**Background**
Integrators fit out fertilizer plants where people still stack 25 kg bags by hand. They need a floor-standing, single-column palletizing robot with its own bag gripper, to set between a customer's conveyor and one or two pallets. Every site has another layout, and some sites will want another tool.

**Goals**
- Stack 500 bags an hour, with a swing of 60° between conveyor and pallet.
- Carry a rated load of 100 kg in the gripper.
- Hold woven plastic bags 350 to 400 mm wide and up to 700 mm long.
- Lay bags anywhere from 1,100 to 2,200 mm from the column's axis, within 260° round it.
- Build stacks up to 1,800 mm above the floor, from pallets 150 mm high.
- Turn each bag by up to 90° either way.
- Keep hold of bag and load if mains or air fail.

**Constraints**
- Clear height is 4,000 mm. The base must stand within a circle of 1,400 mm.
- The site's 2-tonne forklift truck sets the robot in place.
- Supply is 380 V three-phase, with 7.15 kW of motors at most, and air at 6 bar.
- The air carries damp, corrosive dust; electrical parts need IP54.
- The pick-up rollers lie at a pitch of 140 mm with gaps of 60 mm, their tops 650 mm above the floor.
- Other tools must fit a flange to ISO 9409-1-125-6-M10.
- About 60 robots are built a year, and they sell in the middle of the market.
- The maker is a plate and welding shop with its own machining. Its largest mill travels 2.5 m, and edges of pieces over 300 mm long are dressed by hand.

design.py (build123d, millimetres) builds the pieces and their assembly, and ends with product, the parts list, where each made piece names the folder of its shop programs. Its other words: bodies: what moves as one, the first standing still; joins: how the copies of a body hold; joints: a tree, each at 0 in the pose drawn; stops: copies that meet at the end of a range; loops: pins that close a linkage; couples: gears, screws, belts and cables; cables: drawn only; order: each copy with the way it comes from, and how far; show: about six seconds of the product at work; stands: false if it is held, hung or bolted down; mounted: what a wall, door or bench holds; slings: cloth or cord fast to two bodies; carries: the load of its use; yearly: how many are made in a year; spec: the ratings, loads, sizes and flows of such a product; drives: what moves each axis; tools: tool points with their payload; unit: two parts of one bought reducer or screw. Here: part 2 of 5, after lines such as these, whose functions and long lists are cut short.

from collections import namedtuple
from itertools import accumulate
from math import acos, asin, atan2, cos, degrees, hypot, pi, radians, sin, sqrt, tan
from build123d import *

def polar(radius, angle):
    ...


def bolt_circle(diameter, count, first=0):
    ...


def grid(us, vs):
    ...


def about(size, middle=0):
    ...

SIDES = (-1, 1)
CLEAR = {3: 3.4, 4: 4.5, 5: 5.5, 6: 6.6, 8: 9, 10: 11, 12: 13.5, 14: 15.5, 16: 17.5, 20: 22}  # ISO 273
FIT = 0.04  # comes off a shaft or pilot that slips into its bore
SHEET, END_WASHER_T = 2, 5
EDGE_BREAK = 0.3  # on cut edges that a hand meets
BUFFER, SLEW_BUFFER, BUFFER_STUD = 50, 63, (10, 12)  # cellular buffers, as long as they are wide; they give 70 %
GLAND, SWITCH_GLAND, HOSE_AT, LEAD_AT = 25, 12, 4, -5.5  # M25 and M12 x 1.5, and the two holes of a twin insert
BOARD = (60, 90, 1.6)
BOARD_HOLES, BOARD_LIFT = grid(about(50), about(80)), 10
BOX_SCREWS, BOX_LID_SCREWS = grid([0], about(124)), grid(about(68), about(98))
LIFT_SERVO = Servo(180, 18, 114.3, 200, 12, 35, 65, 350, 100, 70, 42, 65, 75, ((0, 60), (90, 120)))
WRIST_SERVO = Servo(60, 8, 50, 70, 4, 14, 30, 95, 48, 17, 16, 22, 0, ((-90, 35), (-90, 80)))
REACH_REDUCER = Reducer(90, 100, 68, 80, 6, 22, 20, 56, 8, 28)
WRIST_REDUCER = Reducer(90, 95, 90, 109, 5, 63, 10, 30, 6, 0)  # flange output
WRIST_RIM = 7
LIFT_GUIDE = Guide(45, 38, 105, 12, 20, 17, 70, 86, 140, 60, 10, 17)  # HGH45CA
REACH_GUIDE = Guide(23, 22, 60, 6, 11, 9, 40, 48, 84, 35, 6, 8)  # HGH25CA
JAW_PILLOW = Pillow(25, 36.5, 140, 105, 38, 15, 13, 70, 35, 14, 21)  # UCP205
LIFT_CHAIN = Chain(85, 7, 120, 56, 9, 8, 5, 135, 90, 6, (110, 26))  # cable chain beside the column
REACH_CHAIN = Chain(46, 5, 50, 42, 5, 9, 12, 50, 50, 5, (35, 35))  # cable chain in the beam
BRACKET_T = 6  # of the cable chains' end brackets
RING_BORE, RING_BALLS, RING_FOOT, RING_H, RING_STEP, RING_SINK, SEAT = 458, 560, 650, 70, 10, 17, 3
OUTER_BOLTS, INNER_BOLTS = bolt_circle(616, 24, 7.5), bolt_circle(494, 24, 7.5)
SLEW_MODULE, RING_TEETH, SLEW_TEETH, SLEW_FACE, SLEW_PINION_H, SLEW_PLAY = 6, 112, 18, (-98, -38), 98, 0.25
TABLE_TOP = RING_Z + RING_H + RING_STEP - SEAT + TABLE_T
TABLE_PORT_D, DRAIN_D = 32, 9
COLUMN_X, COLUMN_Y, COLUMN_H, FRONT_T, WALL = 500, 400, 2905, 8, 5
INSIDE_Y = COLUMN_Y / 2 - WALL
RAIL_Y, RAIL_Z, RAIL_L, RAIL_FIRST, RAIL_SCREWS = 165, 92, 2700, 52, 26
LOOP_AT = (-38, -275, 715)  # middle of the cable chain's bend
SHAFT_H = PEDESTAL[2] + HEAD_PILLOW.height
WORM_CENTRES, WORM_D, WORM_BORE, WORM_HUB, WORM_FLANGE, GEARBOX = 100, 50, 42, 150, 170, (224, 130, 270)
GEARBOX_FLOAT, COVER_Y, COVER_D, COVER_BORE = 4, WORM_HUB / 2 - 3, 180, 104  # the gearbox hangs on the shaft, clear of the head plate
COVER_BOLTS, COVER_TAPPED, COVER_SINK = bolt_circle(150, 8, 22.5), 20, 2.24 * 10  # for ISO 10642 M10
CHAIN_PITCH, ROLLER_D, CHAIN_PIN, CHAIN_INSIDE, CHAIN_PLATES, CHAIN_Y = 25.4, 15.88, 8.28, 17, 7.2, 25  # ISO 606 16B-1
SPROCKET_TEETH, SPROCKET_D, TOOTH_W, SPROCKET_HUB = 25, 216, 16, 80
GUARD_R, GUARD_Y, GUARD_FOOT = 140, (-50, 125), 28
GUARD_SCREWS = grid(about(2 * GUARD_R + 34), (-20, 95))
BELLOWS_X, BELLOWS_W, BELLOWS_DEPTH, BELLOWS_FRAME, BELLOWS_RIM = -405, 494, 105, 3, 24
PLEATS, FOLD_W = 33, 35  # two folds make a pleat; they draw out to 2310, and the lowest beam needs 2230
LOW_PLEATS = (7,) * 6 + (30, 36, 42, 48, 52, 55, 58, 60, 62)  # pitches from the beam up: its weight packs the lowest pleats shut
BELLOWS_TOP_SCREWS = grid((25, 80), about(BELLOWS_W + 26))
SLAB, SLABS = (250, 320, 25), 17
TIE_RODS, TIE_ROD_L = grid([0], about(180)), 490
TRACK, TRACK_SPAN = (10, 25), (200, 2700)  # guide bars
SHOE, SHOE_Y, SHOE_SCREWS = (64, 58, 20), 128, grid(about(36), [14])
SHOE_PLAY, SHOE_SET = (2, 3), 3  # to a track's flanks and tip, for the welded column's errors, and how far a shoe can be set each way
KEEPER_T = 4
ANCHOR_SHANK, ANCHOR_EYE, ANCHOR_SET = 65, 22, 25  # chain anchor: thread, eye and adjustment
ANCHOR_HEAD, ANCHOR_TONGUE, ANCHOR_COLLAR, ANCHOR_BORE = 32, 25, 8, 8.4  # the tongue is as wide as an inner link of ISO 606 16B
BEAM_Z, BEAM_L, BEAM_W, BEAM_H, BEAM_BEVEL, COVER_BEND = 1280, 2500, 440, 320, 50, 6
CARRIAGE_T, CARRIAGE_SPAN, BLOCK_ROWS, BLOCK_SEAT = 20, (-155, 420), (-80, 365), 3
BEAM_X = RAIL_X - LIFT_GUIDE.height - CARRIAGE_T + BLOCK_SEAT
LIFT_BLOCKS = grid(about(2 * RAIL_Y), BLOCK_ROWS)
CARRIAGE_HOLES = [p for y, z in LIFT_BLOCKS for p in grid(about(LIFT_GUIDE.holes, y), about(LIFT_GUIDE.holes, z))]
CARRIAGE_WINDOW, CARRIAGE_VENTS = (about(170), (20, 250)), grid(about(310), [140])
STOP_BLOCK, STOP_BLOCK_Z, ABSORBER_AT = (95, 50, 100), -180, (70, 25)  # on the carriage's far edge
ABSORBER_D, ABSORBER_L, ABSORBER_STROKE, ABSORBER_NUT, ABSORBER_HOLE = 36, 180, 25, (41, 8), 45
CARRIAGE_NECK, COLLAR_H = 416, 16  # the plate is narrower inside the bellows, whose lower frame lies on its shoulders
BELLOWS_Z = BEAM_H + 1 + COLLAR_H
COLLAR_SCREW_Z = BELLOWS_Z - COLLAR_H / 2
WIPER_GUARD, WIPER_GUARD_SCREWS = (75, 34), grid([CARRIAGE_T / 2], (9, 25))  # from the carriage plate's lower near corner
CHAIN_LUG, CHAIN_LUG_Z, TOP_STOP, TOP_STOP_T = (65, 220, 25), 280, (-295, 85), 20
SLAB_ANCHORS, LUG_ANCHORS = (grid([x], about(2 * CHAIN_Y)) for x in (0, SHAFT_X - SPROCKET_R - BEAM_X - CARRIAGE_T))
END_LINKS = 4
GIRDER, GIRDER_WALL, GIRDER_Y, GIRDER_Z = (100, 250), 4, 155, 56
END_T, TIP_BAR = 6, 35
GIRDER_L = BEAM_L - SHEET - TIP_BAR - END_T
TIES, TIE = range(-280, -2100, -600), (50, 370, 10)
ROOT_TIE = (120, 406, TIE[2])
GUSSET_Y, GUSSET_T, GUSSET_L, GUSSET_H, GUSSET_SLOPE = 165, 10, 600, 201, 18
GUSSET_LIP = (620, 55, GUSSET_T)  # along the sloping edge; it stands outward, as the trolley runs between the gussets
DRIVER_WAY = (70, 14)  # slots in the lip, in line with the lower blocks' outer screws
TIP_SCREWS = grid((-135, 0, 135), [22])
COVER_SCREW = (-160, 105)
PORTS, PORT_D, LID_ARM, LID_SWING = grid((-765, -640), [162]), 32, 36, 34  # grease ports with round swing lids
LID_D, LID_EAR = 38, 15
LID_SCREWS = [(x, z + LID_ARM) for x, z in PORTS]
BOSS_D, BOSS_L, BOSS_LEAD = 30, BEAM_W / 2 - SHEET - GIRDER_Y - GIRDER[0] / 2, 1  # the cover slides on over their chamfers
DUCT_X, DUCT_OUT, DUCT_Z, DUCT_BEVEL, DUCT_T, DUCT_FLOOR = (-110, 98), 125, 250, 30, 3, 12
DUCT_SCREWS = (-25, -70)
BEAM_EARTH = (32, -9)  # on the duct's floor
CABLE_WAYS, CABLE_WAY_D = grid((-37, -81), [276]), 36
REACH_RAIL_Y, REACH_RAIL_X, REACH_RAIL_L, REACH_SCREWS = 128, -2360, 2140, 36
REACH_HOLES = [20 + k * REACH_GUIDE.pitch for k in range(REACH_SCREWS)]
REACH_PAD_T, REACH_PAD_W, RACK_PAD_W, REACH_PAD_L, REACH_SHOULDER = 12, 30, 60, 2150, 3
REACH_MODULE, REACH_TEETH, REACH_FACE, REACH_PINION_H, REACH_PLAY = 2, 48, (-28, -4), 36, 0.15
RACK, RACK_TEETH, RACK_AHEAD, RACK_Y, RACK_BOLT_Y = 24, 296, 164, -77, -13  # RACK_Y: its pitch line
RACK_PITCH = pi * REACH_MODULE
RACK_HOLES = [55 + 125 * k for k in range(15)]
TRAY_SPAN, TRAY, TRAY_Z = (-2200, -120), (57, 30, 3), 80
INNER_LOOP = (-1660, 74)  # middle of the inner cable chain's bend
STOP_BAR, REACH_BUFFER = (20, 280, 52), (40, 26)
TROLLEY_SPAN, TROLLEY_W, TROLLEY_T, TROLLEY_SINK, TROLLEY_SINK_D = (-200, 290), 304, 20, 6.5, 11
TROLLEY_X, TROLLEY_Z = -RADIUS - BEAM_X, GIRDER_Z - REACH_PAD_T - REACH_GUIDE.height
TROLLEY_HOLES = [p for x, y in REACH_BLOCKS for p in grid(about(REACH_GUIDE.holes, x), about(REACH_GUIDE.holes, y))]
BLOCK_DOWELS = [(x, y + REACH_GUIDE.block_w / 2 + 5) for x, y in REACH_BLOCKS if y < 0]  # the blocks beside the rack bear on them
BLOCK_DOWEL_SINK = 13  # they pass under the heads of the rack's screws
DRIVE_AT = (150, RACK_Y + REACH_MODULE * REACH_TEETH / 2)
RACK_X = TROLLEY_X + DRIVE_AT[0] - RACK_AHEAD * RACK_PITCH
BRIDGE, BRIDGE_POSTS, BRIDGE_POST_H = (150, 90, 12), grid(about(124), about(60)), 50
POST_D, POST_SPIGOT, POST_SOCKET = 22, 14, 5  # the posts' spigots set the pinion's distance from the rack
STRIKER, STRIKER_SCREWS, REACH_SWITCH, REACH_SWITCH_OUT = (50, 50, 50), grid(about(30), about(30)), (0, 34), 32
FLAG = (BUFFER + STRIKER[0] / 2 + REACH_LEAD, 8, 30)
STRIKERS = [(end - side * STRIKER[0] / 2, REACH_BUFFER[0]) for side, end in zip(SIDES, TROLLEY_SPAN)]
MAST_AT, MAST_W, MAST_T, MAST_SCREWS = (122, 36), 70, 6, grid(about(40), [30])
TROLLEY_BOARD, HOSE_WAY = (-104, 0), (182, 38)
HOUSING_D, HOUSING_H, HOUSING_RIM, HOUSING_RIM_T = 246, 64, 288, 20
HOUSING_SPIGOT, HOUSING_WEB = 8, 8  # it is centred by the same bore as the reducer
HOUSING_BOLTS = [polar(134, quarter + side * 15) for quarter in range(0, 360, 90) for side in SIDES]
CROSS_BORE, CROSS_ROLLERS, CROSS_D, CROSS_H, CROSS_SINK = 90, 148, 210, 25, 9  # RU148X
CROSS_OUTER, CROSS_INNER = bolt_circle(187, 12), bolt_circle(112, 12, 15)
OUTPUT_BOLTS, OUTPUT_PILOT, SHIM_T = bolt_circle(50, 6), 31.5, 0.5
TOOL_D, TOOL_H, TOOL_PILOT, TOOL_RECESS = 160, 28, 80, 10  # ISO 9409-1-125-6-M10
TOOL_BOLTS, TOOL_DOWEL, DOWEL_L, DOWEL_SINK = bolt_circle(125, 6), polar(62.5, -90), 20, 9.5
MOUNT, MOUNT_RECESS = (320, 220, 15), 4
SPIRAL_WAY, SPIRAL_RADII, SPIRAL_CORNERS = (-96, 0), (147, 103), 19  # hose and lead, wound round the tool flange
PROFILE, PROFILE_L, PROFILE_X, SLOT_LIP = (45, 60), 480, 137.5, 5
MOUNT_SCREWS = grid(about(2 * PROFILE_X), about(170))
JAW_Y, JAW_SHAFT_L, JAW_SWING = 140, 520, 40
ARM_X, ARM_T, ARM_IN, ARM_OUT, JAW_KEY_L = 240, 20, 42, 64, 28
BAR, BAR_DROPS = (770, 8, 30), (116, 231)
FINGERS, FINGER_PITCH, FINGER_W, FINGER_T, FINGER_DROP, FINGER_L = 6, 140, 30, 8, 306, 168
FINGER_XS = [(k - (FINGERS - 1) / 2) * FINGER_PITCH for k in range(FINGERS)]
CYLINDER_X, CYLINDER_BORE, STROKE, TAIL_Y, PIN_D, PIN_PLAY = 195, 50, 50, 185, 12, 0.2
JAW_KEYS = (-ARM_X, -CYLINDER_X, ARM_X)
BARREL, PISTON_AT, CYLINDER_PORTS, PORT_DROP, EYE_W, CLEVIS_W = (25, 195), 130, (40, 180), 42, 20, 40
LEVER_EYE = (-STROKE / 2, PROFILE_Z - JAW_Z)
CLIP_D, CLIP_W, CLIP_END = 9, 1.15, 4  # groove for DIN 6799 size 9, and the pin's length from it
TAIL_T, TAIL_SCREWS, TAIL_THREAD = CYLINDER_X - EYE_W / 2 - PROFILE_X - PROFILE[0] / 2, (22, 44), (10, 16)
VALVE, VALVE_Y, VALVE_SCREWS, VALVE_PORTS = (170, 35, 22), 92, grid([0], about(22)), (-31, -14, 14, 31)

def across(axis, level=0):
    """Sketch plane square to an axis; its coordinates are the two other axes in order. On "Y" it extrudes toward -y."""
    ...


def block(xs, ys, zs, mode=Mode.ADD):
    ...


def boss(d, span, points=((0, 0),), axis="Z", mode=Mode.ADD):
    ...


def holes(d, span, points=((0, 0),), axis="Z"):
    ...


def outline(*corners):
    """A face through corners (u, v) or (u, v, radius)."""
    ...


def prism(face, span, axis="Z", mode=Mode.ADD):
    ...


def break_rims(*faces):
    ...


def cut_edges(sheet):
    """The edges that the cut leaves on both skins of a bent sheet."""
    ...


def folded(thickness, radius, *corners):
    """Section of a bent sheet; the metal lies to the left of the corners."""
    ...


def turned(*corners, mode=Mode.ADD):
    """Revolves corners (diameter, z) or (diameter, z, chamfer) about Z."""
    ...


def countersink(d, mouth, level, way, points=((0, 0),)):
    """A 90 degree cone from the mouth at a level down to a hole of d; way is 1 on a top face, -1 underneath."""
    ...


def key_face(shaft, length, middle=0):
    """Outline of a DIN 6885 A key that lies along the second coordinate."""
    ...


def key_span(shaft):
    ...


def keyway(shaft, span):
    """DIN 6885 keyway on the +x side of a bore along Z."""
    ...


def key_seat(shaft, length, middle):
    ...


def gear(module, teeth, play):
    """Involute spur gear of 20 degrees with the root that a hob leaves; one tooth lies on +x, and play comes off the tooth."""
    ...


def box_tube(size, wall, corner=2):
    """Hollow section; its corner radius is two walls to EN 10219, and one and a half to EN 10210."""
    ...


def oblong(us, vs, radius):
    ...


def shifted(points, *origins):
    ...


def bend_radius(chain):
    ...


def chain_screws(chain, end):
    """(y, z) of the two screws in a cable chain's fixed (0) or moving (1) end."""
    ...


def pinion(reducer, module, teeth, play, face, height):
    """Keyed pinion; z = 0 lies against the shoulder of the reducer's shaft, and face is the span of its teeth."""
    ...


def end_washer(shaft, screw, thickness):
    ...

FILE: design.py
def make_head_end_washer():
    return end_washer(WORM_BORE, 12, END_WASHER_T)


def arch(radius):
    with BuildSketch(mode=Mode.PRIVATE) as section:
        with BuildLine():
            Polyline((-radius, 0), (-radius, -SHAFT_H), (radius, -SHAFT_H), (radius, 0))
            ThreePointArc((radius, 0), (0, radius), (-radius, 0))
        make_face()
    return section.face()


def make_guard_arch(dressed=True):
    with BuildPart() as guard:
        knee = 20 - SHAFT_H
        with BuildSketch(across("Y", GUARD_Y[1])):
            add(arch(GUARD_R))
            add(arch(GUARD_R - SHEET), mode=Mode.SUBTRACT)
            with Locations((0, knee)):
                Rectangle(3 * GUARD_R, 40, align=(Align.CENTER, Align.MAX), mode=Mode.SUBTRACT)
            foot = (GUARD_R - SHEET, knee), (GUARD_R - SHEET, -SHAFT_H), (GUARD_R + GUARD_FOOT, -SHAFT_H)
            add([folded(SHEET, SHEET, *foot), folded(SHEET, SHEET, *((-x, z) for x, z in foot[::-1]))])
        extrude(amount=GUARD_Y[1] - GUARD_Y[0])
        if dressed:
            chamfer(cut_edges(guard), EDGE_BREAK)
        holes(CLEAR[6], (-SHAFT_H, SHEET - SHAFT_H), GUARD_SCREWS)
    return guard.part


def guard_cheek(slotted):
    with BuildPart() as cheek:
        prism(arch(GUARD_R), (0, SHEET), "Y")
        if slotted:  # it drops over the shaft, clear of the sprocket's hub
            prism(arch(SPROCKET_HUB / 2 + 4), (0, SHEET), "Y", Mode.SUBTRACT)
    return cheek.part


def make_guard_cheek():
    return guard_cheek(True)


def make_guard_end():
    return guard_cheek(False)


def make_chain_anchor():
    with BuildPart() as anchor:
        top = ANCHOR_EYE + 11
        turned((0, -ANCHOR_SHANK), (16, -ANCHOR_SHANK, 1.5), (16, 0), (ANCHOR_HEAD, 0), (ANCHOR_HEAD, top, 2), (0, top))
        for side in SIDES:
            block(about(ANCHOR_HEAD), (side * ANCHOR_TONGUE / 2, side * ANCHOR_HEAD), (ANCHOR_COLLAR, top), Mode.SUBTRACT)
        holes(ANCHOR_BORE, about(ANCHOR_HEAD), [(0, ANCHOR_EYE)], "Y")
    return anchor.part


def slab(end):
    with BuildPart() as plate:
        through = (0, SLAB[2])
        prism(oblong(about(SLAB[0]), about(SLAB[1]), 15), through)
        holes(25, through, TIE_RODS)
        if end:
            holes(16, through, SLAB_ANCHORS)
            holes(8, through, [(x, side * (SHOE_Y + y)) for x, y in SHOE_SCREWS for side in SIDES])
        else:  # room for the chain anchors, and a hand hold
            prism(oblong(about(40), about(96), 15), through, mode=Mode.SUBTRACT)
    return plate.part


def make_weight_slab():
    return slab(False)


def make_weight_end_slab():
    return slab(True)


def make_weight_shoe():
    with BuildPart() as shoe:  # the chains hang the weight plumb; the shoes only keep it from swinging
        x, y, jaw, floor = SHOE[0] / 2, SHOE[1], TRACK[0] / 2 + SHOE_PLAY[0], INSIDE_Y - TRACK[1] - SHOE_Y - SHOE_PLAY[1]
        half = [(x, 0, 4), (x, y, 4), (jaw, y, 2), (jaw, floor, 4.5)]
        prism(outline(*half, *((-u, v, r) for u, v, r in half[::-1])), about(SHOE[2]))
        holes(8 + 2 * SHOE_SET, about(SHOE[2]), SHOE_SCREWS)
    return shoe.part


def make_shoe_keeper():
    with BuildPart() as keeper:  # it spreads the screws' force over the acetal
        prism(oblong(about(SHOE[0]), (0, 2 * SHOE_SCREWS[0][1]), 4), (0, KEEPER_T))
        holes(CLEAR[8], (0, KEEPER_T), SHOE_SCREWS)
    return keeper.part


# ---------------------------------------------------------------- made pieces: carriage and beam
def block_seats():
    """Outlines (y, z) of the four blocks' seats; the near blocks bear on the inner wall of theirs."""
    (inner, outer), reach = about(LIFT_GUIDE.block_w, RAIL_Y), LIFT_GUIDE.block_l + 40
    return [oblong((-outer - 3, -inner) if y < 0 else (inner - 2, outer + 3), about(reach, z), 12) for y, z in LIFT_BLOCKS]


def make_carriage_plate():
    with BuildPart() as plate:
        low, high = CARRIAGE_SPAN
        half = [(BEAM_W / 2, low), (BEAM_W / 2, BELLOWS_Z), (CARRIAGE_NECK / 2, BELLOWS_Z, 2), (CARRIAGE_NECK / 2, high, 5)]
        prism(outline(*half, *((-y, *rest) for y, *rest in half[::-1])), (0, CARRIAGE_T), "X")
        break_rims(*plate.faces().filter_by(Axis.X))
        prism(oblong(*CARRIAGE_WINDOW, 30), (0, CARRIAGE_T), "X", Mode.SUBTRACT)
        for seat in block_seats():
            prism(seat, (CARRIAGE_T - BLOCK_SEAT, CARRIAGE_T), "X", Mode.SUBTRACT)
        holes(CLEAR[10], (0, CARRIAGE_T), CARRIAGE_HOLES, "X")
        holes(DRAIN_D, (0, CARRIAGE_T), CARRIAGE_VENTS, "X")
        for side in SIDES:
            holes(6, (side * BEAM_W / 2, side * (BEAM_W / 2 - 16)), [(CARRIAGE_T / 2, COLLAR_SCREW_Z)], "Y")
        holes(5, (-BEAM_W / 2, 13 - BEAM_W / 2), shifted(WIPER_GUARD_SCREWS, (0, low)), "Y")
    return plate.part


def make_wiper_guard():
    with BuildPart() as guard:  # it shields the wiper of the lower near block
        prism(oblong(*((0, size) for size in WIPER_GUARD), 3), (-SHEET, 0), "Y")
        holes(CLEAR[5], (-SHEET, 0), WIPER_GUARD_SCREWS, "Y")
    return guard.part


def make_stop_block():
    with BuildPart() as stop:  # it carries the shock absorber, which lands on the turntable; its back trips both lift switches
        block(*((0, size) for size in STOP_BLOCK))
        holes(ABSORBER_D, (0, ABSORBER_HOLE), [ABSORBER_AT])
    return stop.part


def make_chain_lug():
    with BuildPart() as lug:
        x, y = CHAIN_LUG[0], CHAIN_LUG[1] / 2
        prism(outline((0, -y), (x, -y, 10), (x, y, 10), (0, y)), (0, CHAIN_LUG[2]))
        holes(16, (0, CHAIN_LUG[2]), LUG_ANCHORS)
    return lug.part


def girder(pierced):
    with BuildPart() as tube:
        prism(box_tube(GIRDER, GIRDER_WALL), (-GIRDER_L, 0), "X")
        if pierced:
            middle = (0, -GIRDER_Z - GIRDER[1] / 2)
            holes(CABLE_WAY_D, about(GIRDER[0]), shifted(CABLE_WAYS, middle), "Y")
            holes(PORT_D, about(GIRDER[0]), shifted(PORTS, middle), "Y")
    return tube.part


def make_rack_girder():
    return girder(True)


def make_tray_girder():
    return girder(False)


def make_gusset():
    with BuildPart() as gusset:
        tip = GUSSET_L * tan(radians(GUSSET_SLOPE)) - GUSSET_H
        prism(outline((0, -12), (0, -GUSSET_H), (-GUSSET_L, tip), (-GUSSET_L, 0), (-12, 0)), about(GUSSET_T), "Y")
    return gusset.part


def make_gusset_lip():
    length, width, thickness = GUSSET_LIP
    heights = [z - GIRDER_Z + GUSSET_H + thickness / 2 for z in about(LIFT_GUIDE.holes, BLOCK_ROWS[0])]
    with BuildPart() as lip:  # y = 0 is the middle of its gusset; turned over, it fits the other side
        with BuildSketch():
            add(oblong((-length, 0), (-GUSSET_T / 2, width - GUSSET_T / 2), 2))
            with Locations(*grid([-h / sin(radians(GUSSET_SLOPE)) for h in heights], [LIFT_GUIDE.holes / 2])):
                SlotOverall(*DRIVER_WAY, mode=Mode.SUBTRACT)
        extrude(amount=thickness / 2, both=True)
        break_rims(*lip.faces().filter_by(Axis.Z))
    return lip.part


def make_girder_tie():
    with BuildPart() as tie:
        block(about(TIE[0]), about(TIE[1]), (0, TIE[2]))
    return tie.part


def make_root_tie():
    with BuildPart() as tie:  # it ties both girders' tops to the carriage plate; that seam is welded through, and dressed flush under the cover
        block((-ROOT_TIE[0], 0), about(ROOT_TIE[1]), (0, ROOT_TIE[2]))
    return tie.part


def make_end_plate():
    with BuildPart() as plate:  # it stops short of the girders' top, which vents them
        prism(oblong(about(BEAM_W - 14), (4, BEAM_H - 28), 6), (-END_T, 0), "X")
        prism(oblong(about(170), (70, 250), 30), (-END_T, 0), "X", Mode.SUBTRACT)
        break_rims(*plate.faces().filter_by(Axis.X))
    return plate.part


def make_tip_bar():
    with BuildPart() as bar:
        block((-TIP_BAR, 0), about(330), about(TIP_BAR))
        break_rims(bar.faces().sort_by(Axis.X)[0])
        holes(8, (-TIP_BAR, 22 - TIP_BAR), [(y, 0) for y, _ in TIP_SCREWS], "X")
    return bar.part


def make_cover_boss():
    with BuildPart() as spacer:
        turned((0, 0), (BOSS_D, 0), (BOSS_D, BOSS_L, BOSS_LEAD), (0, BOSS_L))
        holes(8, (0, BOSS_L))
    return spacer.part


def reach_pad(width):
    with BuildPart() as pad:  # rail and rack lie against one rib, milled with their seats on the welded beam
        (edge, shoulder), rack_back = about(REACH_GUIDE.rail_w), RACK_Y + REACH_MODULE - RACK + REACH_RAIL_Y
        block((0, REACH_PAD_L), (edge, edge + width), (0, REACH_PAD_T))
        block((0, REACH_PAD_L), (shoulder, min(edge + width, rack_back)), (-REACH_SHOULDER, 0))
        holes(6, (0, REACH_PAD_T), grid(REACH_HOLES, [0]))
        if width == RACK_PAD_W:
            holes(6, (0, REACH_PAD_T), shifted(grid(RACK_HOLES, [RACK_BOLT_Y]), (RACK_X - REACH_RAIL_X, RACK_Y + REACH_RAIL_Y)))
    return pad.part


def make_reach_rail_pad():
    return reach_pad(REACH_PAD_W)


def make_rack_pad():
    return reach_pad(RACK_PAD_W)


def make_rack():
    with BuildPart() as rack:  # y = 0 is the pitch line
        tip, root, slope = REACH_MODULE, -1.25 * REACH_MODULE, tan(radians(20))
        tooth = [(RACK_PITCH / 2 + side * (RACK_PITCH / 4 - y * slope), y) for side, y in ((-1, root), (-1, tip), (1, tip), (1, root))]
        teeth, length = shifted(tooth, *((k * RACK_PITCH, 0) for k in range(RACK_TEETH))), RACK_TEETH * RACK_PITCH
        prism(outline((0, tip - RACK), (0, root), *teeth, (length, root), (length, tip - RACK)), (-RACK, 0))
        holes(CLEAR[6], (-RACK, 0), grid(RACK_HOLES, [RACK_BOLT_Y]))
    return rack.part


def make_stop_bar():
    with BuildPart() as bar:
        block(about(STOP_BAR[0]), about(STOP_BAR[1]), (0, STOP_BAR[2]))
        holes(BUFFER_STUD[0], about(STOP_BAR[0]), [REACH_BUFFER], "X")
    return bar.part


def make_switch_flag():
    with BuildPart() as flag:
        Box(*FLAG)
    return flag.part


def tray_screws():
    return shifted([(z, y) for y, z in chain_screws(REACH_CHAIN, 0)], INNER_LOOP)


def make_chain_tray():
    with BuildPart() as tray:
        width, height, thickness = TRAY
        prism(folded(thickness, thickness, (-width, 0), (0, 0), (0, height)), TRAY_SPAN, "X")
        holes(CLEAR[5], (0, thickness), shifted(tray_screws(), (0, GIRDER[0] / 2 - GIRDER_Y)))
    return tray.part


def make_beam_cover(dressed=True):
    with BuildPart() as cover:
        y, near = BEAM_W / 2, (-BEAM_W / 2, SHEET - BEAM_W / 2)
        start, drop = BEAM_BEVEL - BEAM_L, COVER_BEND + 1.5 * SHEET  # the nose's cheeks begin clear of the bends
        prism(folded(SHEET, COVER_BEND, (y, 0), (y, BEAM_H), (-y, BEAM_H), (-y, 0)), (start, 0), "X")
        nose = outline((start, 0), (start, BEAM_H - drop), (start - drop, BEAM_H - drop),
                       (-BEAM_L, BEAM_H - BEAM_BEVEL, COVER_BEND + SHEET), (-BEAM_L, 0))
        for wall in (near, (y - SHEET, y)):
            prism(nose, wall, "Y")
        low, high = about(CABLE_WAY_D + 4, CABLE_WAYS[0][1])
        notch = outline((0, low), (0, high), (DUCT_X[0] + 6, high, 10), (DUCT_X[0] + 6, low, 10))
        prism(notch, near, "Y", Mode.SUBTRACT)  # cable way behind the duct
        holes(CLEAR[8], about(BEAM_W), [COVER_SCREW], "Y")
        holes(CLEAR[8], near, LID_SCREWS, "Y")
        holes(PORT_D, near, PORTS, "Y")
        if dressed:
            chamfer(cut_edges(cover), EDGE_BREAK)
    return cover.part


def make_beam_cap(dressed=True):
    with BuildPart() as cap:
        corners = (BEAM_BEVEL - SHEET / sqrt(2), BEAM_H - SHEET / sqrt(2)), (0, BEAM_H - BEAM_BEVEL), (0, 0)
        prism(folded(SHEET, COVER_BEND, *corners), about(BEAM_W - 2 * SHEET), "Y")
        fillet(cap.edges().filter_by(Axis((0, 0, 0), (1, 0, -1))).sort_by(Axis.Z)[-2:], 2 * SHEET)  # inside the cover's bends
        if dressed:
            chamfer(cut_edges(cap), EDGE_BREAK)
        holes(CLEAR[8], (0, SHEET), TIP_SCREWS, "X")
    return cap.part


def make_port_lid():
    with BuildPart() as lid:  # a disc that hangs on its screw by an ear
        with BuildSketch(across("Y")) as plan:
            with Locations((0, -LID_ARM)):
                Circle(LID_D / 2)
            with Locations((0, -LID_ARM / 2)):
                SlotCenterToCenter(LID_ARM, LID_EAR, rotation=90)
            fillet(plan.vertices().filter_by_position(Axis.Y, LID_D / 4 - LID_ARM, -LID_EAR / 2), 10)
            Circle(CLEAR[8] / 2, mode=Mode.SUBTRACT)
        extrude(amount=SHEET)
    return lid.part


def duct_corners(inset):
    """The duct's wall in plan, from the beam's side to the cable chain."""
    x, y, bevel = DUCT_X[0] + inset, inset - DUCT_OUT, DUCT_BEVEL - inset * (2 - sqrt(2))
    return (x, -1), (x, y + bevel, 2 * DUCT_T - inset), (x + bevel, y, 2 * DUCT_T - inset), (DUCT_X[1], y)


def make_duct_floor():
    with BuildPart() as floor:
        hook = (45, -1), (45, 25), (CARRIAGE_T, 25), (CARRIAGE_T, 0), (0, 0), (0, -1)  # round the carriage plate's edge
        prism(outline(*duct_corners(DUCT_T), (DUCT_X[1], -1), *hook), (0, DUCT_FLOOR))
        middle = DUCT_FLOOR / 2
        chain = [(y + LOOP_AT[1] + BEAM_W / 2, middle) for y, _ in chain_screws(LIFT_CHAIN, 1)]
        holes(6, (DUCT_X[1] - 16, DUCT_X[1]), chain, "X")
        holes(6, (DUCT_X[0], DUCT_X[0] + 19), grid(DUCT_SCREWS, [middle]), "X")
        holes(6, (0, DUCT_FLOOR), [BEAM_EARTH])
    return floor.part


def make_duct_wall():
    with BuildPart() as wall:
        prism(folded(DUCT_T, DUCT_T, *(c[:2] for c in duct_corners(0))), (0, BEAM_H - DUCT_Z - DUCT_T))
        holes(CLEAR[6], (DUCT_X[0], DUCT_X[0] + DUCT_T), grid(DUCT_SCREWS, [DUCT_FLOOR / 2]), "X")
    return wall.part


def make_duct_top():
    with BuildPart() as top:
        prism(outline(*duct_corners(0), (DUCT_X[1], -1)), (-DUCT_T, 0))
    return top.part


# ---------------------------------------------------------------- made pieces: trolley and wrist
def trolley_outline():
    return oblong(TROLLEY_SPAN, about(TROLLEY_W), 10)


def make_trolley_plate():
    with BuildPart() as plate:
        through, posts = (-TROLLEY_T, 0), shifted(BRIDGE_POSTS, DRIVE_AT)
        prism(trolley_outline(), through)
        break_rims(*plate.faces().filter_by(Axis.Z))
        holes(WRIST_REDUCER.pilot, through)
        for side, face in zip(SIDES, through):
            countersink(WRIST_REDUCER.pilot, WRIST_REDUCER.pilot + 2, face, side)
        sunk = TROLLEY_HOLES + shifted(MAST_SCREWS, MAST_AT)
        holes(CLEAR[6], through, sunk)
        holes(TROLLEY_SINK_D, (-TROLLEY_T, TROLLEY_SINK - TROLLEY_T), sunk)
        countersink(TROLLEY_SINK_D, TROLLEY_SINK_D + 2 * EDGE_BREAK, -TROLLEY_T, -1, sunk)
        holes(CLEAR[8], through, shifted(STRIKER_SCREWS, *STRIKERS))
        holes(8, through, HOUSING_BOLTS + posts)
        holes(POST_SPIGOT, (-POST_SOCKET, 0), posts)
        holes(10, (-BLOCK_DOWEL_SINK - 1, 0), BLOCK_DOWELS)
        holes(18, through, [DRIVE_AT])  # room for the pinion's screw
        holes(5, through, bolt_circle(WRIST_REDUCER.circle, 8, 22.5))
        holes(4, (-14, 0), shifted(BOX_SCREWS, TROLLEY_BOARD))
        holes(GLAND, through, [HOSE_WAY])
    return plate.part


def make_striker():
    with BuildPart() as striker:
        block(about(STRIKER[0]), about(STRIKER[1]), (0, STRIKER[2]))
        holes(8, (0, 22), STRIKER_SCREWS)
        holes(12, about(STRIKER[1]), [REACH_SWITCH], "Y")
    return striker.part


def make_bridge_post():
    with BuildPart() as post:
        spigot, (low, high) = POST_SPIGOT - FIT / 2, about(BRIDGE_POST_H + 2 * (POST_SOCKET - 1), BRIDGE_POST_H / 2)
        turned((CLEAR[8], low), (spigot, low, 0.5), (spigot, 0), (POST_D, 0, 0.5), (POST_D, BRIDGE_POST_H, 0.5),
               (spigot, BRIDGE_POST_H), (spigot, high, 0.5), (CLEAR[8], high))
    return post.part


def make_drive_bridge():
    with BuildPart() as bridge:
        through = (-BRIDGE[2], 0)
        prism(oblong(about(BRIDGE[0]), about(BRIDGE[1]), 10), through)
        holes(REACH_REDUCER.pilot, through)
        countersink(REACH_REDUCER.pilot, REACH_REDUCER.pilot + 2, 0, 1)
        holes(CLEAR[6], through, bolt_circle(REACH_REDUCER.circle, 4, 45))
        holes(CLEAR[8], through, BRIDGE_POSTS)
        holes(POST_SPIGOT, (-BRIDGE[2], POST_SOCKET - BRIDGE[2]), BRIDGE_POSTS)
    return bridge.part


def make_reach_pinion():
    return pinion(REACH_REDUCER, REACH_MODULE, REACH_TEETH, REACH_PLAY, REACH_FACE, REACH_PINION_H)


def make_reach_end_washer():
    return end_washer(REACH_REDUCER.shaft, REACH_REDUCER.end_screw, END_WASHER_T)


def mast_height():
    return TRAY_Z + TRAY[2] + REACH_CHAIN.height + 2 * bend_radius(REACH_CHAIN) + MAST_T - TROLLEY_Z


def mast_top_screws():
    return [(0, y + INNER_LOOP[1] - MAST_AT[1]) for y, _ in chain_screws(REACH_CHAIN, 1)]


def make_chain_mast():
    with BuildPart() as mast:
        top = mast_height()
        prism(folded(MAST_T, MAST_T, (63, top), (0, top), (0, 0), (45, 0)), about(MAST_W), "X")
        holes(6, (0, MAST_T), MAST_SCREWS)
        holes(REACH_CHAIN.screw, (top - MAST_T, top), mast_top_screws())
    return mast.part


def make_wrist_housing():
    with BuildPart() as housing:
        seat, bore = CROSS_H - HOUSING_H, CROSS_ROLLERS + 14
        neck, spigot = WRIST_REDUCER.shaft + 7, WRIST_REDUCER.pilot - FIT
        turned((bore, -HOUSING_WEB), (neck, -HOUSING_WEB), (neck, HOUSING_SPIGOT, 1), (spigot, HOUSING_SPIGOT, 1), (spigot, 0),
               (HOUSING_RIM, 0, 1), (HOUSING_RIM, -HOUSING_RIM_T, 1), (HOUSING_D, -HOUSING_RIM_T),
               (HOUSING_D, -HOUSING_H, 2), (CROSS_D, -HOUSING_H, 1), (CROSS_D, seat), (bore, seat))  # seat for RU148X
        holes(CLEAR[8], (-HOUSING_RIM_T, 0), HOUSING_BOLTS)
        holes(8, (seat, seat + 22), CROSS_OUTER)
    return housing.part


def make_tool_flange():
    with BuildPart() as flange:  # z = 0 is the face to ISO 9409-1-125-6-M10
        hub, neck, spigot = CROSS_BORE - FIT / 2, WRIST_REDUCER.shaft, OUTPUT_PILOT - 2 * FIT
        top = TOOL_H + HOUSING_H + TROLLEY_T - WRIST_REDUCER.tip - SHIM_T
        turned((0, TOOL_RECESS), (TOOL_PILOT, TOOL_RECESS), (TOOL_PILOT, 0, 1), (TOOL_D, 0, 1), (TOOL_D, TOOL_H - 2, 1),
               (CROSS_ROLLERS - 12, TOOL_H - 2), (CROSS_ROLLERS - 12, TOOL_H), (hub, TOOL_H), (hub, TOOL_H + CROSS_H, 1),
               (neck, TOOL_H + CROSS_H), (neck, top), (spigot, top), (spigot, top + 4, 0.5), (0, top + 4))
        holes(CLEAR[6], (0, top), OUTPUT_BOLTS)
        holes(CLEAR[8], (0, TOOL_H), CROSS_INNER)
        holes(14, (0, CROSS_SINK), CROSS_INNER)
        holes(10, (0, 21), TOOL_BOLTS)
        holes(10, (0, DOWEL_L - DOWEL_SINK + 0.3), [TOOL_DOWEL])
    return flange.part


def make_output_shim():
    with BuildPart() as shim:  # picked to suit the gap at assembly, so that the crossed rollers alone bear the gripper
        boss(WRIST_REDUCER.shaft, (0, SHIM_T))
        holes(OUTPUT_PILOT + 1.5, (0, SHIM_T))
        holes(CLEAR[6], (0, SHIM_T), OUTPUT_BOLTS)
    return shim.part


def make_junction_board():
    with BuildPart() as board:
        block(about(BOARD[0]), about(BOARD[1]), (0, BOARD[2]))
        holes(3.2, (0, BOARD[2]), BOARD_HOLES)
    return board.part


# ---------------------------------------------------------------- made pieces: gripper
def make_centring_ring():
    with BuildPart() as ring:
        d, height = TOOL_PILOT - FIT, TOOL_RECESS + MOUNT_RECESS - 0.2
        turned((d - 14, 0), (d, 0, 1), (d, height, 1), (d - 14, height))
    return ring.part


def make_gripper_plate():
    with BuildPart() as plate:
        through = (-MOUNT[2], 0)
        prism(oblong(about(MOUNT[0]), about(MOUNT[1]), 10), through)
        break_rims(*plate.faces().filter_by(Axis.Z))
        holes(TOOL_PILOT, (-MOUNT_RECESS, 0))  # ISO 9409-1-125-6-M10
        holes(TOOL_PILOT - 16, through)
        holes(CLEAR[10], through, TOOL_BOLTS)
        holes(10, (-DOWEL_SINK, 0), [TOOL_DOWEL])
        holes(GLAND, through, [SPIRAL_WAY])
        holes(CLEAR[8], through, MOUNT_SCREWS)
        holes(4, through, shifted(VALVE_SCREWS, (0, VALVE_Y)))
    return plate.part


def make_gripper_profile(dressed=True):
    with BuildPart() as profile:  # four T-slots of size 10
        half = [(5.1, 1), (5.1, -SLOT_LIP, 0.5), (10, -SLOT_LIP, 0.5), (10, -10.5, 1), (6, -12.5, 1)]
        slot = outline(*half, *((-u, v, *r) for u, v, *r in half[::-1]))
        with BuildSketch(across("Y", PROFILE_L / 2)):
            RectangleRounded(*PROFILE, 3)
            for angle, size in zip(range(0, 360, 90), PROFILE[::-1] * 2):
                add(Rot(0, 0, angle) * Pos(0, size / 2) * slot, mode=Mode.SUBTRACT)
            SlotOverall(28, 14, rotation=90, mode=Mode.SUBTRACT)
            with GridLocations(32.5, 40, 2, 2):
                RectangleRounded(7, 14, 1.5, mode=Mode.SUBTRACT)
        extrude(amount=PROFILE_L)
        if dressed:
            break_rims(*profile.faces().filter_by(Axis.Y))
    return profile.part


def make_jaw_shaft():
    with BuildPart() as shaft:
        d, end = JAW_PILLOW.bore - FIT, JAW_SHAFT_L / 2
        turned((0, -end), (d, -end, 1), (d, end, 1), (0, end))
        for middle in JAW_KEYS:
            key_seat(JAW_PILLOW.bore, JAW_KEY_L, middle)
    return shaft.part


def make_swing_arm():
    with BuildPart() as arm:  # +x is up and +y outward
        foot, thick = -BAR_DROPS[1] - BAR[2] / 2, about(ARM_T)
        prism(outline((58, -18, 10), (58, 14, 10), (-36, ARM_OUT, 30), (foot, ARM_OUT, 4), (foot, ARM_IN),
                      (-62, ARM_IN, 25), (-24, -28, 22), (22, -28, 20)), thick)
        break_rims(*arm.faces().filter_by(Axis.Z))
        holes(JAW_PILLOW.bore, thick)
        keyway(JAW_PILLOW.bore, thick)
        holes(8, (-28, 0), axis="Y")
        holes(CLEAR[8], (ARM_IN, ARM_OUT), [(-drop, 0) for drop in BAR_DROPS], "Y")
    return arm.part


def make_jaw_lever():
    with BuildPart() as lever:  # +x is up and +y outward
        eye, thick = (LEVER_EYE[1], -LEVER_EYE[0]), about(EYE_W)
        with BuildSketch():
            RectangleRounded(50, 50, 16)
            with Locations((eye[0] / 2, eye[1] / 2)):
                SlotCenterToCenter(hypot(*eye), 28, rotation=degrees(atan2(eye[1], eye[0])))
        extrude(amount=EYE_W / 2, both=True)
        holes(JAW_PILLOW.bore, thick)
        keyway(JAW_PILLOW.bore, thick)
        holes(8, (-25, 0), axis="Y")
        holes(PIN_D, thick, [eye])
    return lever.part

def make_jaw_bar():
    with BuildPart() as bar:
        block(about(BAR[0]), (0, BAR[1]), about(BAR[2]))
        break_rims(*bar.faces().filter_by(Axis.Y))
        holes(CLEAR[8], (0, BAR[1]), grid(FINGER_XS, [0]), "Y")
        holes(8, (0, BAR[1]), grid(about(2 * ARM_X), [0]), "Y")
    return bar.part


def make_finger():
    with BuildPart() as finger:
        top = FINGER_DROP - BAR_DROPS[0] + BAR[2] / 2
        prism(folded(FINGER_T, 1.5 * FINGER_T, (0, top), (0, 0), (FINGER_L, 0)), about(FINGER_W), "X")
        fillet(finger.edges().filter_by(Axis.Z).group_by(Axis.Y)[-1], 12)  # a round tip tears no bag
        holes(8, (0, FINGER_T), [(0, FINGER_DROP - drop) for drop in BAR_DROPS], "Y")
    return finger.part


def make_tail_bracket():
    with BuildPart() as bracket:
        prism(oblong((-20, 55), about(44), 8), (0, TAIL_T), "X")
        holes(TAIL_THREAD[0], (0, TAIL_T), axis="X")
        holes(CLEAR[8], (0, TAIL_T), grid(TAIL_SCREWS, [0]), "X")
    return bracket.part


def make_clevis_pin():
    with BuildPart() as pin:
        d, head, groove = PIN_D - FIT, -CLEVIS_W / 2, CLEVIS_W / 2 + PIN_PLAY
        wall, end = groove + CLIP_W, groove + CLIP_END
        turned((0, head - 4), (18, head - 4, 0.5), (18, head), (d, head), (d, groove), (CLIP_D, groove), (CLIP_D, wall), (d, wall), (d, end, 0.5), (0, end))
    return pin.part


# ---------------------------------------------------------------- bought units
def make_servo(s):
    """Housing and stator; z = 0 is the flange's face, and the shaft points to -z."""
    bolts = bolt_circle(s.circle, 4, 45)
    notch = s.square - 2 * (bolts[0][0] - 0.85 * s.screw - 1)
    with BuildPart() as servo:
        prism(oblong(about(s.square), about(s.square), s.screw), (0, s.flange))
        with BuildSketch(across("Z", s.flange)):
            Rectangle(s.square, s.square)
            with GridLocations(s.square, s.square, 2, 2):  # room for the screws and their key
                RectangleRounded(notch, notch, 0.8 * s.screw, mode=Mode.SUBTRACT)
            with PolarLocations(s.square / 2, 4), GridLocations(0, s.square / 4, 1, 2):  # cooling grooves
                Rectangle(s.square / 30, s.square / 20, mode=Mode.SUBTRACT)
        extrude(amount=s.length - s.flange)
        with BuildSketch(across("Z", 0.68 * s.length)):  # seam of the rear shield
            Rectangle(s.square, s.square)
            Rectangle(s.square - 3, s.square - 3, mode=Mode.SUBTRACT)
        extrude(amount=2, mode=Mode.SUBTRACT)
        with BuildSketch(across("Z", s.length)):  # step of the rear cover
            Rectangle(s.square, s.square)
            Circle(0.44 * s.square, mode=Mode.SUBTRACT)
        extrude(amount=-s.flange / 3, mode=Mode.SUBTRACT)
        turned((0, -3), (s.pilot - FIT, -3, 0.5), (s.pilot - FIT, 0), (0, 0))
        for angle, z in s.plugs:  # keyed power and encoder plugs
            with Locations(Rot(0, 0, angle) * Pos(s.square / 2, 0, z)):
                block((-4, 4), about(s.plug + 4), about(s.plug + 4))
                boss(s.plug - 2, (0, s.plug_l), axis="X")
                if s.elbow:
                    boss(s.plug, (-s.plug / 2, s.elbow), [(s.plug_l, 0)])
        holes(CLEAR[s.screw], (0, s.flange), bolts)
        holes(s.shaft + 0.1, (-3, s.length))
        holes(0.5 * s.square + 1, (2 * s.flange - 0.2, 0.65 * s.length + 0.2))
    return servo.part


def make_rotor(s):
    with BuildPart() as rotor:
        turned((0, -s.shaft_l), (s.shaft, -s.shaft_l, 1), (s.shaft, s.length - 1), (0, s.length - 1))
        boss(0.5 * s.square, (2 * s.flange, 0.65 * s.length))
        prism(key_face(s.shaft, s.shaft_l - 12, -s.shaft_l / 2 - 3), key_span(s.shaft), "X")
    return rotor.part


def make_encoder(s):
    with BuildPart() as encoder:
        boss(s.cap, (s.length, s.length + s.cap_l))
        fillet(encoder.edges().sort_by(Axis.Z)[-1], s.cap / 8)
    return encoder.part


def motor_adapter(r, s):
    """The motor's end of a planetary reducer, and the room inside it."""
    depth = 2.5 * s.screw
    prism(oblong(about(s.square), about(s.square), s.screw), (r.length - 2 * depth, r.length))
    holes(s.pilot, (r.length - 4, r.length))
    holes(s.screw, (r.length - depth, r.length), bolt_circle(s.circle, 4, 45))
    holes(s.shaft + 16.1, (10, r.length))
    holes(0.7 * r.d + 0.1, (9.9, r.length - s.shaft_l - 9.9))


def make_reducer(r, s, rim=None):
    """Planetary reducer's case; z = 0 is the face that it stands on."""
    with BuildPart() as case:
        turned((0, -10), (r.pilot - FIT, -10, 1), (r.pilot - FIT, 0), (r.d, 0), (r.d, r.length - 10), (0, r.length - 10))
        motor_adapter(r, s)
        holes(r.shaft + 10.1, (-10, 10))
        if rim:
            with BuildSketch():
                Circle(rim[0] / 2)
                Circle(r.d / 2 - 1, mode=Mode.SUBTRACT)
            extrude(amount=rim[1])
            holes(CLEAR[r.screw], (0, rim[1]), bolt_circle(r.circle, 4))
        else:
            holes(r.screw, (0, 2.5 * r.screw), bolt_circle(r.circle, 4, 45))
    return case.part


def make_reducer_input(r, s):
    with BuildPart() as sun:
        floor = r.length - s.shaft_l
        boss(0.7 * r.d, (0.35 * r.length + 0.2, floor - 10))
        boss(s.shaft + 16, (floor - 10, r.length - 5))
        holes(s.shaft, (floor, r.length))
        keyway(s.shaft, (floor, r.length))
    return sun.part


def make_reducer_output(r):
    with BuildPart() as carrier:
        end, collar, cage = 0.5 - r.tip, r.shaft + 10, 0.7 * r.d
        turned((0, end), (r.shaft - FIT / 2, end, 1), (r.shaft - FIT / 2, -r.shoulder), (collar, -r.shoulder), (collar, 10),
               (cage, 10), (cage, 0.35 * r.length), (0, 0.35 * r.length))
        key_seat(r.shaft, r.key_l, -(r.shoulder + r.tip) / 2)
        holes(r.end_screw, (end, end + 2.5 * r.end_screw))
    return carrier.part


def make_wrist_reducer():
    r = WRIST_REDUCER
    with BuildPart() as case:
        turned((0, -r.shoulder), (r.pilot - FIT, -r.shoulder, 1), (r.pilot - FIT, 0), (118, 0), (118, WRIST_RIM),
               (r.d, WRIST_RIM), (r.d, r.length - 15), (0, r.length - 15))
        motor_adapter(r, WRIST_SERVO)
        holes(r.shaft + 0.1, (-r.shoulder, 10))
        holes(CLEAR[r.screw], (0, WRIST_RIM), bolt_circle(r.circle, 8, 22.5))
    return case.part


def make_wrist_reducer_output():
    r = WRIST_REDUCER
    with BuildPart() as carrier:
        boss(r.shaft, (-r.tip, 0.35 * r.length))
        holes(OUTPUT_PILOT, (-r.tip, 6 - r.tip))
        holes(r.end_screw, (-r.tip, 12 - r.tip), OUTPUT_BOLTS)
    return carrier.part


def make_worm_gearbox():
    """The case; the hollow shaft lies along Y through the origin, the worm along X above it."""
    length, width, height = GEARBOX
    xs, zs, worm = about(length), (GEARBOX_FLOAT - SHAFT_H, height - SHAFT_H), [(0, WORM_CENTRES)]
    with BuildPart() as case:
        prism(oblong(xs, zs, 8), about(width), "Y")
        for side in SIDES:
            pocket = oblong(about(length - 20), (zs[0] + 26, zs[1] - 12), 8)
            prism(pocket, sorted((side * (width / 2 - 22), side * width / 2)), "Y", Mode.SUBTRACT)
        for y in (-44, -26, 26, 44):  # cooling ribs
            block((xs[0], xs[0] + 6), about(10, y), (zs[0] + 30, 45), Mode.SUBTRACT)
        for y in (-44, -22, 0, 22, 44):
            block(xs, about(10, y), (zs[1] - 6, zs[1]), Mode.SUBTRACT)
        corners = grid(about(length - 44), (zs[0] + 36, zs[1] - 24))  # spare mounting holes
        boss(28, about(width - 8), corners, "Y")
        holes(13, about(width), corners, "Y")
        boss(COVER_D, about(2 * COVER_Y), axis="Y")  # bearing covers, with a recess between each two holes
        with BuildSketch(mode=Mode.PRIVATE) as recesses, PolarLocations(72, len(COVER_BOLTS)):
            RectangleRounded(20, 26, 5)
        for side in SIDES:
            face = side * COVER_Y
            holes(COVER_BORE, (face, face - side * 6), axis="Y")
            holes(10, (face, face - side * COVER_TAPPED), COVER_BOLTS, "Y")
            prism(recesses.sketch, sorted((face, face - side * 6)), "Y", Mode.SUBTRACT)
        boss(16, (-width / 2 + 8, 0), [(-30, 112)], "Y")  # breather
        block((xs[0] - 1, xs[0]), about(36), (-35, 8))  # rating plate
        boss(92, (xs[0] - 6, 0), worm, "X")  # the worm's end cap
        holes(70, (xs[0] - 6, xs[0] - 2), worm, "X")
        boss(12, (xs[0] - 5, xs[0] + 6), shifted(bolt_circle(108, 4, 45), *worm), "X")  # heads of its screws
        boss(26, (xs[0] - 8, xs[0]), [(0, 30)], "X")  # oil plug
        with Locations(((xs[1] + WORM_FLANGE - 22) / 2, 0, WORM_CENTRES)):
            Cone(45, 80, WORM_FLANGE - 22 - xs[1], rotation=(0, 90, 0))
        flange = (WORM_FLANGE - 22, WORM_FLANGE)
        prism(oblong(about(LIFT_SERVO.square), about(LIFT_SERVO.square, WORM_CENTRES), 12), flange, "X")
        holes(LIFT_SERVO.pilot, (WORM_FLANGE - 4, WORM_FLANGE), worm, "X")
        holes(12, flange, shifted(bolt_circle(LIFT_SERVO.circle, 4, 45), *worm), "X")
        holes(WORM_D + 0.1, (-90.1, WORM_FLANGE), worm, "X")
        holes(65.1, about(WORM_HUB), axis="Y")
        holes(2 * WORM_CENTRES - WORM_D + 4, about(40.2), axis="Y")
    return case.part


def make_worm_wheel():
    with BuildPart() as wheel:
        boss(65, about(WORM_HUB))
        boss(2 * WORM_CENTRES - WORM_D - 1, about(40))
        holes(WORM_BORE, about(WORM_HUB))
        keyway(WORM_BORE, about(WORM_HUB))
    return wheel.part


def make_worm():
    with BuildPart() as worm:  # z = 0 is the motor's flange
        boss(WORM_D, (-90 - WORM_FLANGE, -5))
        holes(LIFT_SERVO.shaft, (-LIFT_SERVO.shaft_l, 0))
        keyway(LIFT_SERVO.shaft, (-LIFT_SERVO.shaft_l, 0))
    return worm.part


def race(d, z, width, grow=0):
    boss(d + width / 2 + grow, about(width + grow, z), mode=Mode.SUBTRACT if grow else Mode.ADD)


def make_slew_outer_ring():
    with BuildPart() as ring:
        turned((0, 0), (RING_FOOT, 0, 1), (RING_FOOT, RING_H), (0, RING_H))
        holes(RING_BALLS + 2, (0, RING_H))
        race(RING_BALLS, (RING_H + RING_STEP) / 2, 30, 0.1)
        holes(CLEAR[16], (0, RING_H), OUTER_BOLTS)
        holes(26, (RING_H - RING_SINK, RING_H), OUTER_BOLTS)
        prism(Face(gear(SLEW_MODULE, RING_TEETH, 0).outer_wire(), [Wire.make_circle(RING_FOOT / 2 - 2)]), (RING_STEP, RING_H))
    return ring.part


def make_slew_inner_ring():
    with BuildPart() as ring:
        span = (RING_STEP, RING_STEP + RING_H)
        turned((0, span[0]), (RING_BALLS - 2, span[0]), (RING_BALLS - 2, span[1], 1), (0, span[1]))
        race(RING_BALLS, (RING_H + RING_STEP) / 2, 30)
        holes(RING_BORE, span)
        holes(CLEAR[16], span, INNER_BOLTS)
        holes(26, (RING_STEP, RING_STEP + RING_SINK), INNER_BOLTS)
    return ring.part


def make_wrist_outer_ring():
    with BuildPart() as ring:
        turned((CROSS_ROLLERS + 1, 0), (CROSS_D, 0, 1), (CROSS_D, CROSS_H, 1), (CROSS_ROLLERS + 1, CROSS_H))
        race(CROSS_ROLLERS, CROSS_H / 2, 12, 0.1)
        holes(CLEAR[8], (0, CROSS_H), CROSS_OUTER)
        holes(14, (0, CROSS_SINK), CROSS_OUTER)
    return ring.part


def make_wrist_inner_ring():
    with BuildPart() as ring:
        boss(CROSS_ROLLERS - 1, (0, CROSS_H))
        race(CROSS_ROLLERS, CROSS_H / 2, 12)
        holes(CROSS_BORE, (0, CROSS_H))
        countersink(CROSS_BORE, CROSS_BORE + 2, 0, -1)
        holes(8, (0, CROSS_H), CROSS_INNER)
    return ring.part


def rail_section(g, grow=0):
    w, h, waist = g.rail_w / 2 + grow, g.rail_h, g.rail_w / 9
    half = [(w, 0), (w, 0.3 * h), (w - waist, 0.42 * h), (w - waist, 0.6 * h), (w, 0.72 * h), (w, 0.88 * h), (w - waist, h + grow)]
    return outline(*half, *((-y, z) for y, z in half[::-1]))


def make_rail(g, length, screws):
    with BuildPart() as rail:
        prism(rail_section(g), (0, length), "X")
        holes(CLEAR[g.screw], (0, g.rail_h), grid(screws, [0]))
        holes(g.sink_d, (g.rail_h - g.sink_h, g.rail_h), grid(screws, [0]))
    return rail.part


def make_guide_block(g):
    with BuildPart() as runner:
        block(about(0.7 * g.block_l), about(g.block_w), (g.rail_h / 4, g.height))
        block(about(g.block_l), about(g.block_w - 2), (g.rail_h / 4, g.height - 2))  # end caps with wipers
        prism(rail_section(g, 0.05), about(g.block_l), "X", Mode.SUBTRACT)
        holes(g.block_screw, (g.height - g.tapped, g.height), grid(about(g.holes), about(g.holes)))
    return runner.part


def make_pillow_block(p):
    """Cast housing; the shaft lies along Z, and the foot on the -x side."""
    with BuildPart() as housing:
        prism(oblong(about(p.length), about(p.width), p.width / 3), (-p.height, p.foot - p.height), "X")
        with BuildSketch():
            Circle(p.housing / 2)
            add(outline(*((x, side * y) for side, x, y in ((-1, 0, 0.48 * p.housing), (1, 0, 0.48 * p.housing),
                                                          (1, -p.height, 0.56 * p.housing), (-1, -p.height, 0.56 * p.housing)))))
        extrude(amount=p.short - 1, both=True)
        holes(p.ring + 1, about(p.width))
        race(p.ring, 0, 16, 0.1)
        holes(p.hole, (-p.height, 0), grid(about(p.bolts), [0]), "X")
        boss(7, (p.housing / 2 - 2, p.housing / 2 + 9), axis="X")  # grease nipple
    return housing.part


def make_pillow_insert(p):
    with BuildPart() as ring:
        boss(p.ring, (-p.short, p.long))
        race(p.ring, 0, 16)
        holes(p.bore, (-p.short, p.long))
        holes(6, (0, p.ring / 2), [(0, p.long - 4)], "X")
    return ring.part


def make_cable_chain(c):
    """A U that opens to +z about the middle of its bend; the fixed end is on +x."""
    radius, h = bend_radius(c), c.height
    pins = [(radius, k * c.pitch) for k in range(c.fixed, 0, -1)] + [polar(radius, -180 * k / c.bend) for k in range(c.bend + 1)]
    pins += [(-radius, (k + 1) * c.pitch) for k in range(c.moving)]
    links = [Pos((a[0] + b[0]) / 2, (a[1] + b[1]) / 2) * Rot(0, 0, degrees(atan2(b[1] - a[1], b[0] - a[0]))) for a, b in zip(pins, pins[1:])]
    with BuildPart() as chain:
        with BuildSketch(mode=Mode.PRIVATE) as inner, Locations(*links[::2]):
            SlotCenterToCenter(c.pitch, h - 1)
        with BuildSketch(mode=Mode.PRIVATE) as outer:
            with Locations(*links[1::2]):
                SlotCenterToCenter(c.pitch, h)
            for (x, z), length in ((pins[0], c.fixed_end), (pins[-1], c.moving_end)):
                with Locations((x, z + length / 2)):
                    Rectangle(h, length)
        for side in SIDES:
            inside, outside = side * (c.width / 2 - c.wall), side * (c.width / 2 - 1.5)
            for plates, face in ((inner, outside - side * 1.5), (outer, outside)):
                prism(plates.sketch, sorted((inside, face)), "Y")
            boss(0.4 * h, (inside, side * c.width / 2), pins, "Y")
        bay = c.width - 2 * c.wall
        with BuildSketch(across("Y", bay / 2)), Locations(*links), GridLocations(0, 0.85 * h, 1, 2):  # cross bars
            Rectangle(0.4 * c.pitch, 0.08 * h)
        extrude(amount=bay)
        for end, (side, hole) in enumerate(((1, c.screw), (-1, CLEAR[c.screw]))):  # end brackets
            xs, screws = (side * (radius + h / 2 - BRACKET_T), side * (radius + h / 2)), chain_screws(c, end)
            block(xs, about(bay), about(18, screws[0][1]))
            holes(hole, xs, screws, "X")
    return chain.part


def make_bellows():
    """Pleated way cover with mitred corners, open toward the column; z = 0 lies on the carriage plate's shoulders."""
    height, drawn_out = TABLE_TOP + COLUMN_H - BEAM_Z - BELLOWS_Z, PLEATS - len(LOW_PLEATS)
    pitches = [*LOW_PLEATS, *[(height - 2 * BELLOWS_FRAME - sum(LOW_PLEATS)) / drawn_out] * drawn_out]

    def section(inset, wall=2, rim=0, mitre=2):
        y, inside = BELLOWS_W / 2 - inset + rim, BELLOWS_W / 2 - inset - wall
        inner_mitre = max(mitre + 1 - wall, 1)
        half = [(inset, y - mitre), (inset + mitre, y), (BELLOWS_DEPTH, y), (BELLOWS_DEPTH, inside),
                (inset + wall + inner_mitre, inside), (inset + wall, inside - inner_mitre)]
        return outline(*half, *((u, -v) for u, v in half[::-1]))

    folds = []
    for z, pitch in zip(accumulate(pitches, initial=BELLOWS_FRAME), pitches):
        depth = sqrt(FOLD_W ** 2 - (pitch / 2) ** 2)  # a pleat flattens as it opens
        crest = section(0, mitre=1.5 * depth)
        folds += [Pos(0, 0, z) * crest, Pos(0, 0, z + pitch / 2) * section(depth)]
    with BuildPart() as bellows:
        loft([*folds, Pos(0, 0, height - BELLOWS_FRAME) * crest], ruled=True)
        prism(section(0, FOLD_W - SHEET, mitre=1.3 * FOLD_W), (0, BELLOWS_FRAME))
        prism(section((BELLOWS_W - BEAM_W) / 2 - SHEET), (-COLLAR_H, 0))
        prism(section(0, FOLD_W - SHEET, BELLOWS_RIM), (height - BELLOWS_FRAME, height))
        holes(CLEAR[6], (height - BELLOWS_FRAME, height), BELLOWS_TOP_SCREWS)
        holes(CLEAR[6], about(BELLOWS_W), [(BEAM_X + CARRIAGE_T / 2 - BELLOWS_X, -COLLAR_H / 2)], "Y")
    return bellows.part


def make_chain_end():
    """Connecting link and the next three links of a lift chain; the first pin lies along Y through the origin."""
    pins, inside = grid([0], [k * CHAIN_PITCH for k in range(END_LINKS + 1)]), CHAIN_INSIDE / 2
    with BuildPart() as chain:
        boss(CHAIN_PIN, about(36), pins, "Y")
        boss(ROLLER_D, about(CHAIN_INSIDE), pins[1:], "Y")
        for k in range(END_LINKS):
            with BuildSketch(mode=Mode.PRIVATE) as plate, Locations((0, (k + 0.5) * CHAIN_PITCH)):
                SlotCenterToCenter(CHAIN_PITCH, 21, rotation=90)
            for side in SIDES:
                prism(plate.face(), sorted(side * (inside + y) for y in ((0, 4) if k % 2 else (4.2, CHAIN_PLATES))), "Y")
    return chain.part
